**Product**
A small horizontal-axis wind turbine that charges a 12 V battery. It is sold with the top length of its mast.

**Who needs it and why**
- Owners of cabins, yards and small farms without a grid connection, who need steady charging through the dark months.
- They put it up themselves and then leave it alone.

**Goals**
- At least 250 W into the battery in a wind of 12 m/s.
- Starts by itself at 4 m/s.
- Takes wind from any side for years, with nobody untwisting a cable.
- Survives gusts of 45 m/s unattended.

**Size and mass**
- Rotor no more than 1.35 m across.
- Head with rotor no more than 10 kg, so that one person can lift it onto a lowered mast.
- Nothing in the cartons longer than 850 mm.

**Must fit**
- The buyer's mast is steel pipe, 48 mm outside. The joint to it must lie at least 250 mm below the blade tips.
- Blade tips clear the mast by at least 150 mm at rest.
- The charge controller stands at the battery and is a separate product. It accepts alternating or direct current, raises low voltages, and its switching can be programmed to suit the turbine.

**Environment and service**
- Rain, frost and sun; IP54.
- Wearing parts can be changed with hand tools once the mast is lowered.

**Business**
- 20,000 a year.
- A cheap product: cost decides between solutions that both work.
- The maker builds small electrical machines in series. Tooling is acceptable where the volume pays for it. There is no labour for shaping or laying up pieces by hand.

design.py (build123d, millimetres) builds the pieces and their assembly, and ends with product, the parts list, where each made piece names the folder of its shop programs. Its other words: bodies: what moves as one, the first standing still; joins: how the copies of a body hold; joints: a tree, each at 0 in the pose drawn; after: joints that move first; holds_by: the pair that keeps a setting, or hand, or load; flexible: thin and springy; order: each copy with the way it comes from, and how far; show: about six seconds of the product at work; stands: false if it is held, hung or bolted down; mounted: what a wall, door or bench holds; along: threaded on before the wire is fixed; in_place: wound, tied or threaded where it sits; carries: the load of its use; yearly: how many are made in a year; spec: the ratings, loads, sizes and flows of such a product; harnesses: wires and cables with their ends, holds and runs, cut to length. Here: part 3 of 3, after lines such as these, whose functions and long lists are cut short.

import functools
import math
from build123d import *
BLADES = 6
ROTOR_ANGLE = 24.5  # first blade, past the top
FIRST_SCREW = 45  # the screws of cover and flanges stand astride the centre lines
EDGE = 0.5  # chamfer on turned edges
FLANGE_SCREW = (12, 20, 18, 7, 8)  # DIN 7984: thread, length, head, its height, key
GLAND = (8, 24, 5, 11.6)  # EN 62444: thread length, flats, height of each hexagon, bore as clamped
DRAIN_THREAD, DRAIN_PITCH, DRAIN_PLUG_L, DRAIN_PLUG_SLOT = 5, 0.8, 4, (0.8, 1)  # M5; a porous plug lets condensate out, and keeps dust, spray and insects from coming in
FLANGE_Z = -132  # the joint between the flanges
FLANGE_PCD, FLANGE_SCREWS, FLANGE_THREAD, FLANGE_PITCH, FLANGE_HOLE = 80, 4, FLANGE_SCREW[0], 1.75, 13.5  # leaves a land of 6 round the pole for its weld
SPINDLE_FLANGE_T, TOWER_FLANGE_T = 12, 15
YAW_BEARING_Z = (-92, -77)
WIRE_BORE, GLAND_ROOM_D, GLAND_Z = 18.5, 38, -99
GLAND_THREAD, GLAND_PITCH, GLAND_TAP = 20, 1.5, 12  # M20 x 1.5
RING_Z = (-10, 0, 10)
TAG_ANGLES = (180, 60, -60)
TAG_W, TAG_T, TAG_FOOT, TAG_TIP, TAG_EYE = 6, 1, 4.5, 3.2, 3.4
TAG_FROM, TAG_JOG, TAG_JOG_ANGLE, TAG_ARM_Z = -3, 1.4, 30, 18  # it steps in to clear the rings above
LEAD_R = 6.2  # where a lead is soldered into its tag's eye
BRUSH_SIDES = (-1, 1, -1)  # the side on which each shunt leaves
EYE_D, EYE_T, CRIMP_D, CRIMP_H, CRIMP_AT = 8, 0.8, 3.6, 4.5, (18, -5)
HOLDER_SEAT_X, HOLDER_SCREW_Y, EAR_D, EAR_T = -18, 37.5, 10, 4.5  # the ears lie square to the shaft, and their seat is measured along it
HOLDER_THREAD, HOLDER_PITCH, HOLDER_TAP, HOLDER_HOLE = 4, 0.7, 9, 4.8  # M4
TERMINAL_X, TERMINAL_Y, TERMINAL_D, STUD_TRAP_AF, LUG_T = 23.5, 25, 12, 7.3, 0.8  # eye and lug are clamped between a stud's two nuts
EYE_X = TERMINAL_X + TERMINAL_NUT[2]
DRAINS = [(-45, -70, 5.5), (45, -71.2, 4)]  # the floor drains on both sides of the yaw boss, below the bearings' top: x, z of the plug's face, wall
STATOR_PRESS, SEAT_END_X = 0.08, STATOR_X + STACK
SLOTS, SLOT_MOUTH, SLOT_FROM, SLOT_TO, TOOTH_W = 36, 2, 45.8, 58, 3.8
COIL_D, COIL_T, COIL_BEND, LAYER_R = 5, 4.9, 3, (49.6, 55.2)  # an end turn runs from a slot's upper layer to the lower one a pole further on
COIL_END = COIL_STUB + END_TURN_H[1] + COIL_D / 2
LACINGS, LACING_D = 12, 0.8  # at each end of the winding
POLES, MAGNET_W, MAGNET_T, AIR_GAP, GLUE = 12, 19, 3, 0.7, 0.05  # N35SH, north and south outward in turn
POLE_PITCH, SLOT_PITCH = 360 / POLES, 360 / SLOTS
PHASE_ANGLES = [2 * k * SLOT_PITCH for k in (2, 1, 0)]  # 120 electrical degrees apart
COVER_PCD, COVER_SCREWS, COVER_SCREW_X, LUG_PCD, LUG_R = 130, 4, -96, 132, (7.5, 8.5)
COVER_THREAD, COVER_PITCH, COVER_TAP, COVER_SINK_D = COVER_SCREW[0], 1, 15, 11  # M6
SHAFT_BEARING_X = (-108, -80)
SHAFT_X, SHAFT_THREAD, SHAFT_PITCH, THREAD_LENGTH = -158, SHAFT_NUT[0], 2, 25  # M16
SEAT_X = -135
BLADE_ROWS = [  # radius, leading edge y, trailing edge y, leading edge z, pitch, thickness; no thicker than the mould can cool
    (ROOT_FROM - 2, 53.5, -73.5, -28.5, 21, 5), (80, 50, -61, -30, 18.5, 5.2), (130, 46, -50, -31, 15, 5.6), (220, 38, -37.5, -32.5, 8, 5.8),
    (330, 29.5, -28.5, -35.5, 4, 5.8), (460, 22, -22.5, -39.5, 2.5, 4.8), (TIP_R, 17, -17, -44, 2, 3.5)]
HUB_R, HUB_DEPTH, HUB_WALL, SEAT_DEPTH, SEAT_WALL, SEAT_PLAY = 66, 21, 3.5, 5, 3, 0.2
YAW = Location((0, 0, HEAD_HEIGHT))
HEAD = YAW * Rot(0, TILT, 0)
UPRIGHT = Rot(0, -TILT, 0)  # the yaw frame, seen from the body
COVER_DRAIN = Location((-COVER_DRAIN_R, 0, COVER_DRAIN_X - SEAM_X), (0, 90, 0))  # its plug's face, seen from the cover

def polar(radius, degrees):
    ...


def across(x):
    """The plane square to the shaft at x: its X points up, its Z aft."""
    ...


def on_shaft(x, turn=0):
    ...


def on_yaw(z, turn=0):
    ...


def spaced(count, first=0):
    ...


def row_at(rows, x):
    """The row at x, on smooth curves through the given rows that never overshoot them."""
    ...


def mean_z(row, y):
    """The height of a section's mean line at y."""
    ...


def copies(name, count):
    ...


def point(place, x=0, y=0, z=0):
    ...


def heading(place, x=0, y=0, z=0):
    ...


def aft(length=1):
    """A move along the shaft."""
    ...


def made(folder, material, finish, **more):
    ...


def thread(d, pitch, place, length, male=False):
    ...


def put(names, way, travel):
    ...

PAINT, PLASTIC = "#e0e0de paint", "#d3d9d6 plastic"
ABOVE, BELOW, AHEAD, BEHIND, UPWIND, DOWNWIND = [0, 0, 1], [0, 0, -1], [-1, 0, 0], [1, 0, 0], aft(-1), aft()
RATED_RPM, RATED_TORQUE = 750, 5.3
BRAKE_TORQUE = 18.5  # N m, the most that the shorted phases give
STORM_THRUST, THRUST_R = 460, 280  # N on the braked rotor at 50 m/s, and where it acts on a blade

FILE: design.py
BLADE_PULL, FIN_GUST, FIN_CENTRE = 1300, 52, (420, 0, 60)  # N: centrifugal at 1460 rpm, unloaded in the rated wind; 50 m/s from the side
FIRST_SEAT = on_shaft(SEAT_X, ROTOR_ANGLE)
BLADE_CENTRE = point(FIRST_SEAT, THRUST_R, 0, mean_z(row_at(BLADE_ROWS, THRUST_R), 0))  # it lies ahead of the seat, so the pull bends the root too
RATED_HZ = POLES * RATED_RPM // 120
PHASES, PHASE_VOLTS, PHASE_AMPS = "UVW", 8.1, 20  # 300 W into 12 V is 25 A behind the bridge
STORM_AMPS, LEAD, TOWER_WIRE = 30, "6 mm2 black silicone", "10 mm2 black flex"  # every wire bears the brake's current at 50 m/s without end
TAGS, WINDINGS = ["Lower ring tag-1", "Middle ring tag-1", "Upper ring tag-1"], copies("Winding", 3)
LAID_X, LAID_R = SEAT_END_X + COIL_END + 3, sum(LAYER_R) / 2  # the wires lie on the crest of the rear end turns
STARTS = [(5, LAID_R, -1), (11, LAYER_R[0], -1), (11, LAYER_R[1], 1)]  # where each phase's lead leaves: coil, radius, way round
TAILS = [(6, LAYER_R[0], 1), (10, LAYER_R[1], -1), (7, LAYER_R[1], 1)]  # and its other end; odd and even coils run in opposite senses
STAR_ANGLE, LUG_ANGLES, WIRE_RISE = 278, (175, -20, 10), 25  # degrees from the top of the star point and of each lug's way; a wire's slope off its coil
STATOR_LEADS, STAR_TAILS, SPINDLE_LEADS, SLACK = ((27, 42), (26, 45), (29, 44)), (40, (29, 26), 52), (71, 60), 3  # free lengths
GATHER_Z = -45  # where the output leads come together in the spindle
FAN_Z, SPLICE_Z, FOOT_Z, DROP_R = 710, (640, 590, 540), 5, 8  # the splices to the tower's wires hang staggered in the pole
LEAD_SPOTS = [point(on_yaw(TAG_ARM_Z - TAG_T / 2, angle), LEAD_R) for angle in TAG_ANGLES]


def knuckle(phase, coil):
    """The angle of a coil's knuckle from the top."""
    return PHASE_ANGLES[phase] + (coil + 0.5) * POLE_PITCH


def coil_end(phase, coil, radius, way):
    """A phase's wire, where it leaves the knuckle of one of its coils."""
    place, (run, rise) = on_shaft(SEAT_END_X + COIL_END, knuckle(phase, coil)), polar(1, WIRE_RISE)
    return {"on": WINDINGS[phase], "by": "solder", "at": point(place, radius), "out": heading(place, 0, way * run, rise)}


def laid(angle, radius, way):
    """A place on the rear end turns, and the way round them."""
    place = on_shaft(LAID_X, angle)
    return {"at": point(place, radius), "along": heading(place, y=way)}


def taped(phase, coil, radius, way):
    """Glass tape binds a wire to the next coil's knuckle, and the varnish sets it."""
    return {"by": "tape", "on": WINDINGS[phase], **laid(knuckle(phase, coil + way), radius, way)}


product = {
    "name": "Six-blade wind turbine, 300 W, 12 V",
    "yearly": 20000,
    "pieces": {
        "Pole": made("pole", "mild steel S235", PAINT),
        "Tower flange": made("tower_flange", "mild steel S235", PAINT),
        "Yaw spindle": made("yaw_spindle", "structural steel S355", PAINT, threads=[
            *[thread(FLANGE_THREAD, FLANGE_PITCH, Pos(*polar(FLANGE_PCD / 2, angle), FLANGE_Z), SPINDLE_FLANGE_T) for angle in spaced(FLANGE_SCREWS, FIRST_SCREW)],
            thread(GLAND_THREAD, GLAND_PITCH, Pos(0, 0, GLAND_Z), GLAND_TAP)]),
        "Ring sleeve": made("ring_sleeve", "PBT-GF30 V0", "#c0281e plastic"),
        "Slip ring": made("slip_ring", "brass C360", "brass"),
        "Lower ring tag": made("lower_ring_tag", "copper ETP", "tin"),
        "Middle ring tag": made("middle_ring_tag", "copper ETP", "tin"),
        "Upper ring tag": made("upper_ring_tag", "copper ETP", "tin"),
        "Body": made("body", "aluminium A380", PAINT, threads=[
            *[thread(COVER_THREAD, COVER_PITCH, across(SEAT_END_X).location * Pos(*polar(COVER_PCD / 2, angle)), COVER_TAP) for angle in spaced(COVER_SCREWS, FIRST_SCREW)],
            *[thread(HOLDER_THREAD, HOLDER_PITCH, across(HOLDER_SEAT_X).location * Pos(0, side * HOLDER_SCREW_Y), HOLDER_TAP) for side in (-1, 1)],
            *[thread(DRAIN_THREAD, DRAIN_PITCH, UPRIGHT * Pos(x, 0, z), wall) for x, z, wall in DRAINS]]),
        "Brush holder": made("brush_holder", "PBT-GF30 V0", "black plastic"),
        "Brush cap": made("brush_cap", "PBT-GF30 V0", "black plastic"),
        "Brush spring": made("brush_spring", "stainless steel 304", "stainless steel"),
        "Stator core": made("stator_core", "electrical steel M400-50A", "blackened steel"),
        "Slot liner": made("slot_liner", "polyester film", "#2f7fc4 plastic"),
        "Slot wedge": made("slot_wedge", "polyester film", "#2f7fc4 plastic"),
        "Winding": made("winding", "copper winding", "copper"),
        "Front cover": made("front_cover", "aluminium A380", PAINT, threads=[thread(DRAIN_THREAD, DRAIN_PITCH, COVER_DRAIN, DRAIN_PLUG_L)]),
        "Shaft": made("shaft", "steel C45", "zinc steel", threads=[thread(SHAFT_THREAD, SHAFT_PITCH, Pos(0, 0), THREAD_LENGTH, male=True)]),
        "Bearing spacer": made("bearing_spacer", "stainless steel 303", "stainless steel"),
        "Hub spacer": made("hub_spacer", "stainless steel 303", "stainless steel"),
        "Magnet carrier": made("magnet_carrier", "electrical steel M400-50A", "zinc steel"),
        "Magnet": made("magnet", "magnet NdFeB", "nickel"),
        "Hub": made("hub", "aluminium A380", "#85888c paint"),
        "Blade": made("blade", "PA6-GF30", PLASTIC),  # a pigmented, UV-stabilised grade
        "Nose cone": made("nose_cone", "ASA", PLASTIC),
        "Flange screw": {"bought": "low head socket screw DIN 7984 M12x20", "material": "steel", "finish": "zinc steel", "grams": 28,
                         "threads": [thread(FLANGE_THREAD, FLANGE_PITCH, Pos(0, 0), -FLANGE_SCREW[1], male=True)]},
        "Lock washer": {"bought": "serrated safety washer 13x18x1", "material": "spring steel", "finish": "zinc steel", "grams": 1},
        "Cable gland": {"bought": "cable gland M20x1.5 with a seal for 3 x 5.5 mm", "material": "PA6", "finish": "black plastic", "grams": 10,
                        "threads": [thread(GLAND_THREAD, GLAND_PITCH, Pos(0, 0), -GLAND[0], male=True)]},
        "Drain plug": {"bought": "flush breather drain plug M5x4, sintered, 80 um pores, with locking patch", "material": "stainless steel 316", "finish": "stainless steel", "grams": 0.4,
                       "threads": [thread(DRAIN_THREAD, DRAIN_PITCH, Pos(0, 0), DRAIN_PLUG_L, male=True)]},
        "Yaw bearing inner": {"bought": "BEARING 6008", "grams": 70},  # to be ordered as 6008-2RZ/C3, which keeps its clearance in frost and whose seals do not rub: the fin turns the head from about 3 m/s
        "Yaw bearing outer": {"bought": "BEARING 6008", "grams": 120},
        "Shaft bearing inner": {"bought": "BEARING 6203", "grams": 20},  # to be ordered as 6203-2RSL, with low-friction seals: the rotor starts at about 3.6 m/s
        "Shaft bearing outer": {"bought": "BEARING 6203", "grams": 45},
        "Spindle circlip": {"bought": "circlip DIN 471 40x1.75", "material": "spring steel", "finish": "blackened steel", "grams": 6, "flexible": True},
        "Boss circlip": {"bought": "circlip DIN 472 68x2.5", "material": "spring steel", "finish": "blackened steel", "grams": 16, "flexible": True},
        "Cover circlip": {"bought": "circlip DIN 472 40x1.75", "material": "spring steel", "finish": "blackened steel", "grams": 5, "flexible": True},
        "Wave washer": {"bought": "wave spring washer 33x39x0.4, free height 3", "material": "stainless steel 301", "finish": "stainless steel", "grams": 1, "flexible": True},
        "Yaw seal": {"bought": "springless shaft seal 48x68x7 NBR", "material": "rubber NBR", "finish": "black rubber", "grams": 16},
        "Lacing": {"bought": "braided polyester lacing cord 0.8", "material": "polyester cord", "finish": "white plastic", "grams": 0.05, "flexible": True},
        "Cover O-ring": {"bought": "ORING 136x2"},
        "Cover screw": {"bought": "ISO4762 M6x65 with locking patch", "finish": "stainless steel"},  # 5 N m
        "Sealing washer": {"bought": "sealing washer DIN 7603 A 6x10x1", "material": "aluminium 1050-H14", "finish": "aluminium", "grams": 0.13},
        "Flinger washer": {"bought": "ISO7089 M16", "finish": "stainless steel"},
        "Brush": {"bought": "copper-graphite brush 6x20x14 35 A with shunt and M4 eye", "material": "copper-graphite", "finish": "copper", "grams": 10},

        "Holder screw": {"bought": "ISO7045 M4x12 with locking patch", "finish": "stainless steel"},  # 0.5 N m: 13 MPa under the washer
        "Holder washer": {"bought": "ISO7089 M4", "finish": "stainless steel"},
        "Cap screw": {"bought": "TAPPING 2.9x9.5", "finish": "stainless steel"},
        "Terminal stud": {"bought": "ISO4017 M4x12", "finish": "stainless steel"},
        "Terminal nut": {"bought": "ISO4032 M4", "finish": "stainless steel"},
        "Terminal washer": {"bought": "DIN137 M4"},
        "Stator dowel": {"bought": "slotted spring pin ISO 8752 3x28", "material": "spring steel", "finish": "blackened steel", "grams": 1},  # its free end springs open to 3.3 and fills the notch; drawn as in its hole
        "Shaft nut": {"bought": "ISO7040 M16", "finish": "stainless steel"},  # 50 N m: 15.6 kN, and 11 kN once bedded in; the wind and the brake both tighten it
        "Blade bolt": {"bought": "ISO4017 M6x40", "finish": "stainless steel"},  # 4 N m: 3.3 kN, and 15 MPa under the washer
        "Blade washer": {"bought": "large washer ISO 7093 6.4x18x1.6", "material": "stainless steel 304", "finish": "stainless steel", "grams": 2.8},
        "Blade spring washer": {"bought": "conical spring washer DIN 6796 6.4x14x1.5", "material": "stainless steel 301", "finish": "stainless steel", "grams": 1.4},
        "Blade nut": {"bought": "ISO7040 M6", "finish": "stainless steel"},
    },
    "bodies": {
        "tower": ["Pole-1"],
        "head": ["Body-1", "Boss circlip-1", "Yaw seal-1", "Brush holder-1", "Stator dowel-1", "Stator core-1", *WINDINGS, "Cover O-ring-1", "Front cover-1",
                 "Wave washer-1", "Cover circlip-1", *copies("Yaw bearing outer", 2), *copies("Shaft bearing outer", 2), *copies("Holder screw", 2),
                 *copies("Brush", 3), *copies("Brush spring", 3), "Brush cap-1", *copies("Cap screw", 2), *copies("Terminal stud", 3), *copies("Terminal nut", 6),
                 *copies("Slot liner", SLOTS), *copies("Slot wedge", SLOTS), *copies("Lacing", 2 * LACINGS), *copies("Cover screw", COVER_SCREWS),
                 *copies("Sealing washer", COVER_SCREWS), *copies("Holder washer", 2), *copies("Terminal washer", 3), *copies("Drain plug", 3)],
        "rotor": ["Shaft-1", "Bearing spacer-1", "Hub spacer-1", "Flinger washer-1", "Magnet carrier-1", "Hub-1", "Shaft nut-1", "Nose cone-1",
                  *copies("Shaft bearing inner", 2), *copies("Magnet", POLES), *copies("Blade", BLADES), *copies("Blade spring washer", 2 * BLADES),
                  *copies("Blade washer", 2 * BLADES), *copies("Blade bolt", 2 * BLADES), *copies("Blade nut", 2 * BLADES)],
    },
    "joins": [
        ["Tower flange-1", "Pole-1", "weld"],  # MAG fillet all round, leg 4.5
        *[[ring, "Body-1", "press"] for ring in copies("Yaw bearing outer", 2)],  # the bearings' seats stand at their nominal sizes
        *[[ring, "Shaft-1", "press"] for ring in copies("Shaft bearing inner", 2)],
        *[[ring, "Front cover-1", "glue"] for ring in copies("Shaft bearing outer", 2)],  # retaining compound, which sets under the wave washer's preload
        ["Yaw seal-1", "Body-1", "press"],
        ["Boss circlip-1", "Body-1", "snap"], ["Spindle circlip-1", "Yaw spindle-1", "snap"], ["Cover circlip-1", "Front cover-1", "snap"],
        *[[tag, ring, "solder"] for tag, ring in zip(TAGS, copies("Slip ring", 3))],  # high-melting, to bear the moulding
        *[["Ring sleeve-1", metal, "overmould"] for metal in copies("Slip ring", 3) + TAGS],
        ["Ring sleeve-1", "Yaw spindle-1", "glue"],  # epoxy, cured on the bench in a centring sleeve; the rings pass the bearings' bore
        ["Stator dowel-1", "Body-1", "press"],
        ["Stator core-1", "Body-1", "press"], ["Stator core-1", "Body-1", "glue"],  # retaining compound for 175 C holds it and passes its heat where warmth eases the fit
        *[[name, "Stator core-1", "glue"] for name in copies("Slot liner", SLOTS) + copies("Slot wedge", SLOTS)],  # varnish
        *[[WINDINGS[(k + 2) % 3], name, "glue"] for k, name in enumerate(copies("Slot liner", SLOTS))],
        *[[name, WINDINGS[1], "tie"] for name in copies("Lacing", 2 * LACINGS)],  # each goes round all three phases
        ["Magnet carrier-1", "Shaft-1", "press"],  # on a knurl
        *[[name, "Magnet carrier-1", "glue"] for name in copies("Magnet", POLES)],
        ["Nose cone-1", "Hub-1", "snap"],
    ],
    "joints": [  # the wind moves both axes; the generator only loads and brakes the rotor
        {"name": "yaw", "type": "hinge", "on": "tower", "moves": "head", "at": point(on_yaw(YAW_BEARING_Z[1])), "axis": ABOVE, "holds_by": "load"},
        {"name": "rotor", "type": "hinge", "on": "head", "moves": "rotor", "at": point(on_shaft(SHAFT_BEARING_X[1])), "axis": DOWNWIND, "holds_by": "load"},
    ],
    # Supply: the star winding, 14 V between open lines, 20 A a phase, 75 Hz. Each phase runs by a stator lead to its terminal, by shunt, brush, ring
    # and tag to an output lead, and by a splice and the tower's wire to the charge controller and its fuse at the battery. The controller boosts
    # the voltage below 550 rpm. It shorts the phases as soon as 800 rpm or 25 A is passed, in about 12 m/s. At that speed the brake gives 16.5 N m
    # cold and 18 hot, against 13 to 15.5 from the blades in a gust of 30 m/s. The stalled rotor drives about 30 A at 50 m/s;
    # the unpainted flange faces bond the spindle to the mast and its earth.
    "harnesses": [
        {"name": "Star point", "after": WINDINGS[-1],  # crimped, sleeved and bound down on the end turns
         "ends": {**{f"tail {phase}": coil_end(k, *TAILS[k]) for k, phase in enumerate(PHASES)},
                  "star": {"by": "splice", "body": "head", **laid(STAR_ANGLE, LAID_R, 1)}},
         "holds": {"tape": taped(1, *TAILS[1])},
         "runs": [["tail U", STAR_TAILS[0], "star"], ["tail V", STAR_TAILS[1][0], "tape", STAR_TAILS[1][1], "star"], ["tail W", STAR_TAILS[2], "star"]],
         "wires": [["N", f"tail {phase}.1", "star.1", LEAD, STORM_AMPS] for phase in PHASES]},
        {"name": "Stator leads", "after": WINDINGS[-1],  # bound to the end turns; the holder's plate stands between them and the slip ring
         "ends": {**{f"coil {phase}": coil_end(k, *STARTS[k]) for k, phase in enumerate(PHASES)},
                  **{f"lug {phase}": {"on": name, "by": "ring M4", "at": point(YAW, -EYE_X - EYE_T, side * TERMINAL_Y, z), "out": heading(across(0).location, *polar(1, angle)),
                                      "row": AHEAD, "after": "Holder screw-1"}
                     for phase, name, z, side, angle in zip(PHASES, copies("Brush", 3), RING_Z, BRUSH_SIDES, LUG_ANGLES)}},
         "holds": {f"tape {phase}": taped(k, *STARTS[k]) for k, phase in enumerate(PHASES)},
         "runs": [[f"coil {phase}", first, f"tape {phase}", second, f"lug {phase}"] for phase, (first, second) in zip(PHASES, STATOR_LEADS)],
         "wires": [[phase, f"coil {phase}.1", f"lug {phase}.1", LEAD, STORM_AMPS] for phase in PHASES]},
        {"name": "Output leads", "after": "Ring sleeve-1",  # the tower's wires are spliced on only at the site
         "ends": {**{f"tag {phase}": {"on": name, "by": "solder", "at": spot, "out": BELOW} for phase, name, spot in zip(PHASES, TAGS, LEAD_SPOTS)},
                  **{f"splice {phase}": {"by": "splice", "at": [*polar(DROP_R, angle), z], "along": BELOW, "fitted_in_place": True}
                     for phase, angle, z in zip(PHASES, TAG_ANGLES, SPLICE_Z)},
                  **{f"foot {phase}": {"by": "open", "at": [*polar(DROP_R, angle), FOOT_Z], "out": ABOVE} for phase, angle in zip(PHASES, TAG_ANGLES)}},
         "holds": {"gather": {"at": point(on_yaw(GATHER_Z)), "along": BELOW},
                   "gland": {"by": "Cable gland-1", "at": point(on_yaw(GLAND_Z - 15)), "along": BELOW, "after": "Cable gland-1"},
                   "fan": {"at": [0, 0, FAN_Z], "along": BELOW}},
         "runs": [*[[f"tag {phase}", TAG_ARM_Z - GATHER_Z, "gather"] for phase in PHASES], ["gather", SPINDLE_LEADS[0], "gland", SPINDLE_LEADS[1], "fan"],
                  *[["fan", FAN_Z - z + SLACK, f"splice {phase}", z - FOOT_Z + SLACK, f"foot {phase}"] for phase, z in zip(PHASES, SPLICE_Z)]],
         "wires": [*[[phase, f"tag {phase}.1", f"splice {phase}.1", LEAD, STORM_AMPS] for phase in PHASES],
                   *[[phase, f"splice {phase}.1", f"foot {phase}.1", TOWER_WIRE, STORM_AMPS] for phase in PHASES]]},
    ],
    "order": [
        {"put": ["Pole-1"]},
        put("Tower flange-1", ABOVE, 20),
        {"group": "slip ring", "steps": [
            {"put": copies("Slip ring", 3)},
            put(TAGS, ABOVE, 40),
            put("Ring sleeve-1", ABOVE, 60)]},  # moulded in place
        {"group": "spindle", "steps": [
            {"put": ["Yaw spindle-1"]},
            put("@slip ring", ABOVE, 30),
            put("Cable gland-1", BELOW, 50)]},
        {"group": "brush gear", "steps": [
            {"put": ["Brush holder-1"]},
            put(copies("Terminal stud", 3), BEHIND, 20),
            put(copies("Terminal nut", 3), AHEAD, 20),
            put(copies("Brush", 3), AHEAD, 30),
            put(copies("Brush spring", 3), AHEAD, 20),
            put("Brush cap-1", AHEAD, 20),
            put(copies("Cap screw", 2), AHEAD, 20)]},
        {"group": "stator", "steps": [
            {"put": ["Stator core-1"]},
            put(copies("Slot liner", SLOTS), UPWIND, 45),
            *[{"put": [name], "in_place": "wound"} for name in WINDINGS],
            put(copies("Slot wedge", SLOTS), UPWIND, 60),
            {"put": copies("Lacing", 2 * LACINGS), "in_place": "tied"}]},
        {"group": "magnet rotor", "steps": [
            {"put": ["Shaft-1"]},
            put("Magnet carrier-1", DOWNWIND, 45),
            put(copies("Magnet", POLES), DOWNWIND, 45)]},
        {"group": "cover", "steps": [
            {"put": ["Front cover-1"]},
            put("Drain plug-3", heading(HEAD, z=-1), 20),
            put("Wave washer-1", DOWNWIND, 60),
            put(["Shaft bearing inner-1", "Shaft bearing outer-1"], DOWNWIND, 60),
            put("Bearing spacer-1", DOWNWIND, 50),
            put(["Shaft bearing inner-2", "Shaft bearing outer-2"], DOWNWIND, 40),
            put("Cover circlip-1", DOWNWIND, 30),
            put("@magnet rotor", DOWNWIND, 100),  # a sleeve through the nose backs the inner rings
            put("Hub spacer-1", UPWIND, 55)]},
        {"group": "head", "steps": [
            {"put": ["Body-1"]},
            put(copies("Drain plug", 2), BELOW, 40),
            put(["Yaw bearing inner-2", "Yaw bearing outer-2"], BELOW, 50),
            put(["Yaw bearing inner-1", "Yaw bearing outer-1"], BELOW, 40),
            put("Boss circlip-1", BELOW, 25),
            put("Yaw seal-1", BELOW, 20),
            put("@spindle", BELOW, 130),
            {"put": ["Spindle circlip-1"], "path": [[0, 0, 90], aft(-110)]},
            put("Stator dowel-1", UPWIND, 30),
            put("@stator", UPWIND, 50),
            put("@brush gear", AHEAD, 90),  # through the stator's bore, straight at the rings, which push the brushes back
            put(copies("Holder washer", 2), UPWIND, 90),
            put(copies("Holder screw", 2), UPWIND, 90),
            put(copies("Terminal washer", 3), AHEAD, 90),
            put(copies("Terminal nut", 6)[3:], AHEAD, 90),
            put("Cover O-ring-1", UPWIND, 40),
            put("@cover", UPWIND, 60),
            put(copies("Sealing washer", COVER_SCREWS), UPWIND, 20),
            put(copies("Cover screw", COVER_SCREWS), UPWIND, 80)]},
        put("@head", ABOVE, 40),
        put(copies("Lock washer", FLANGE_SCREWS), BELOW, 20),
        put(copies("Flange screw", FLANGE_SCREWS), BELOW, 40),
        {"group": "wind rotor", "steps": [
            {"put": ["Hub-1"]},
            *[{"put": [f"Blade-{k + 1}"], "path": [aft(-SEAT_DEPTH - EDGE), heading(on_shaft(SEAT_X, angle), HUB_R)]}  # in under its neighbour's leading edge
              for k, angle in enumerate(spaced(BLADES, ROTOR_ANGLE))],
            put(copies("Blade nut", 2 * BLADES), DOWNWIND, 25),
            put(copies("Blade washer", 2 * BLADES), UPWIND, 25),
            put(copies("Blade spring washer", 2 * BLADES), UPWIND, 25),
            put(copies("Blade bolt", 2 * BLADES), UPWIND, 60)]},
        put("Flinger washer-1", UPWIND, 55),
        put("@wind rotor", UPWIND, 60),
        put("Shaft nut-1", UPWIND, 40),  # it lies in the hub's pocket and is spun on with the rotor while a key holds the shaft
        put("Nose cone-1", UPWIND, 90),
    ],
    "show": [{"move": {"yaw": -50, "rotor": 120}, "seconds": 1.5}, {"move": {"yaw": 0, "rotor": 480}, "seconds": 1.5},
             {"move": {"rotor": 1800}, "seconds": 3, "steady": True}],
    "carries": [{"on": ["Hub-1"], "newtons": STORM_THRUST, "way": DOWNWIND}],
    "stands": False,
    "mounted": ["Pole-1"],
    "spec": {
        "grams": 13600,
        "volts": 12, "amps": PHASE_AMPS, "watts": 300, "hz": RATED_HZ, "ka": 0.1, "watts_lost": 105, "cooling": "wind", "ip": 54,
        "mates": [["Yaw spindle-1", f"PCD {FLANGE_PCD}"], ["Tower flange-1", f"PCD {FLANGE_PCD}"], ["Shaft-1", "M16"], ["Cable gland-1", "gland M20"]],
        "loads": [{"joint": "rotor", "newton_metres": RATED_TORQUE}, {"joint": "rotor", "newton_metres": BRAKE_TORQUE},
                  {"on": "Blade-1", "newtons": BLADE_PULL, "way": heading(FIRST_SEAT, 1), "at": BLADE_CENTRE},
                  {"on": "Blade-1", "newtons": STORM_THRUST / BLADES, "way": DOWNWIND, "at": BLADE_CENTRE},
                  {"on": "Body-1", "newtons": FIN_GUST, "way": [0, 1, 0], "at": point(HEAD, *FIN_CENTRE)}],
    },
}
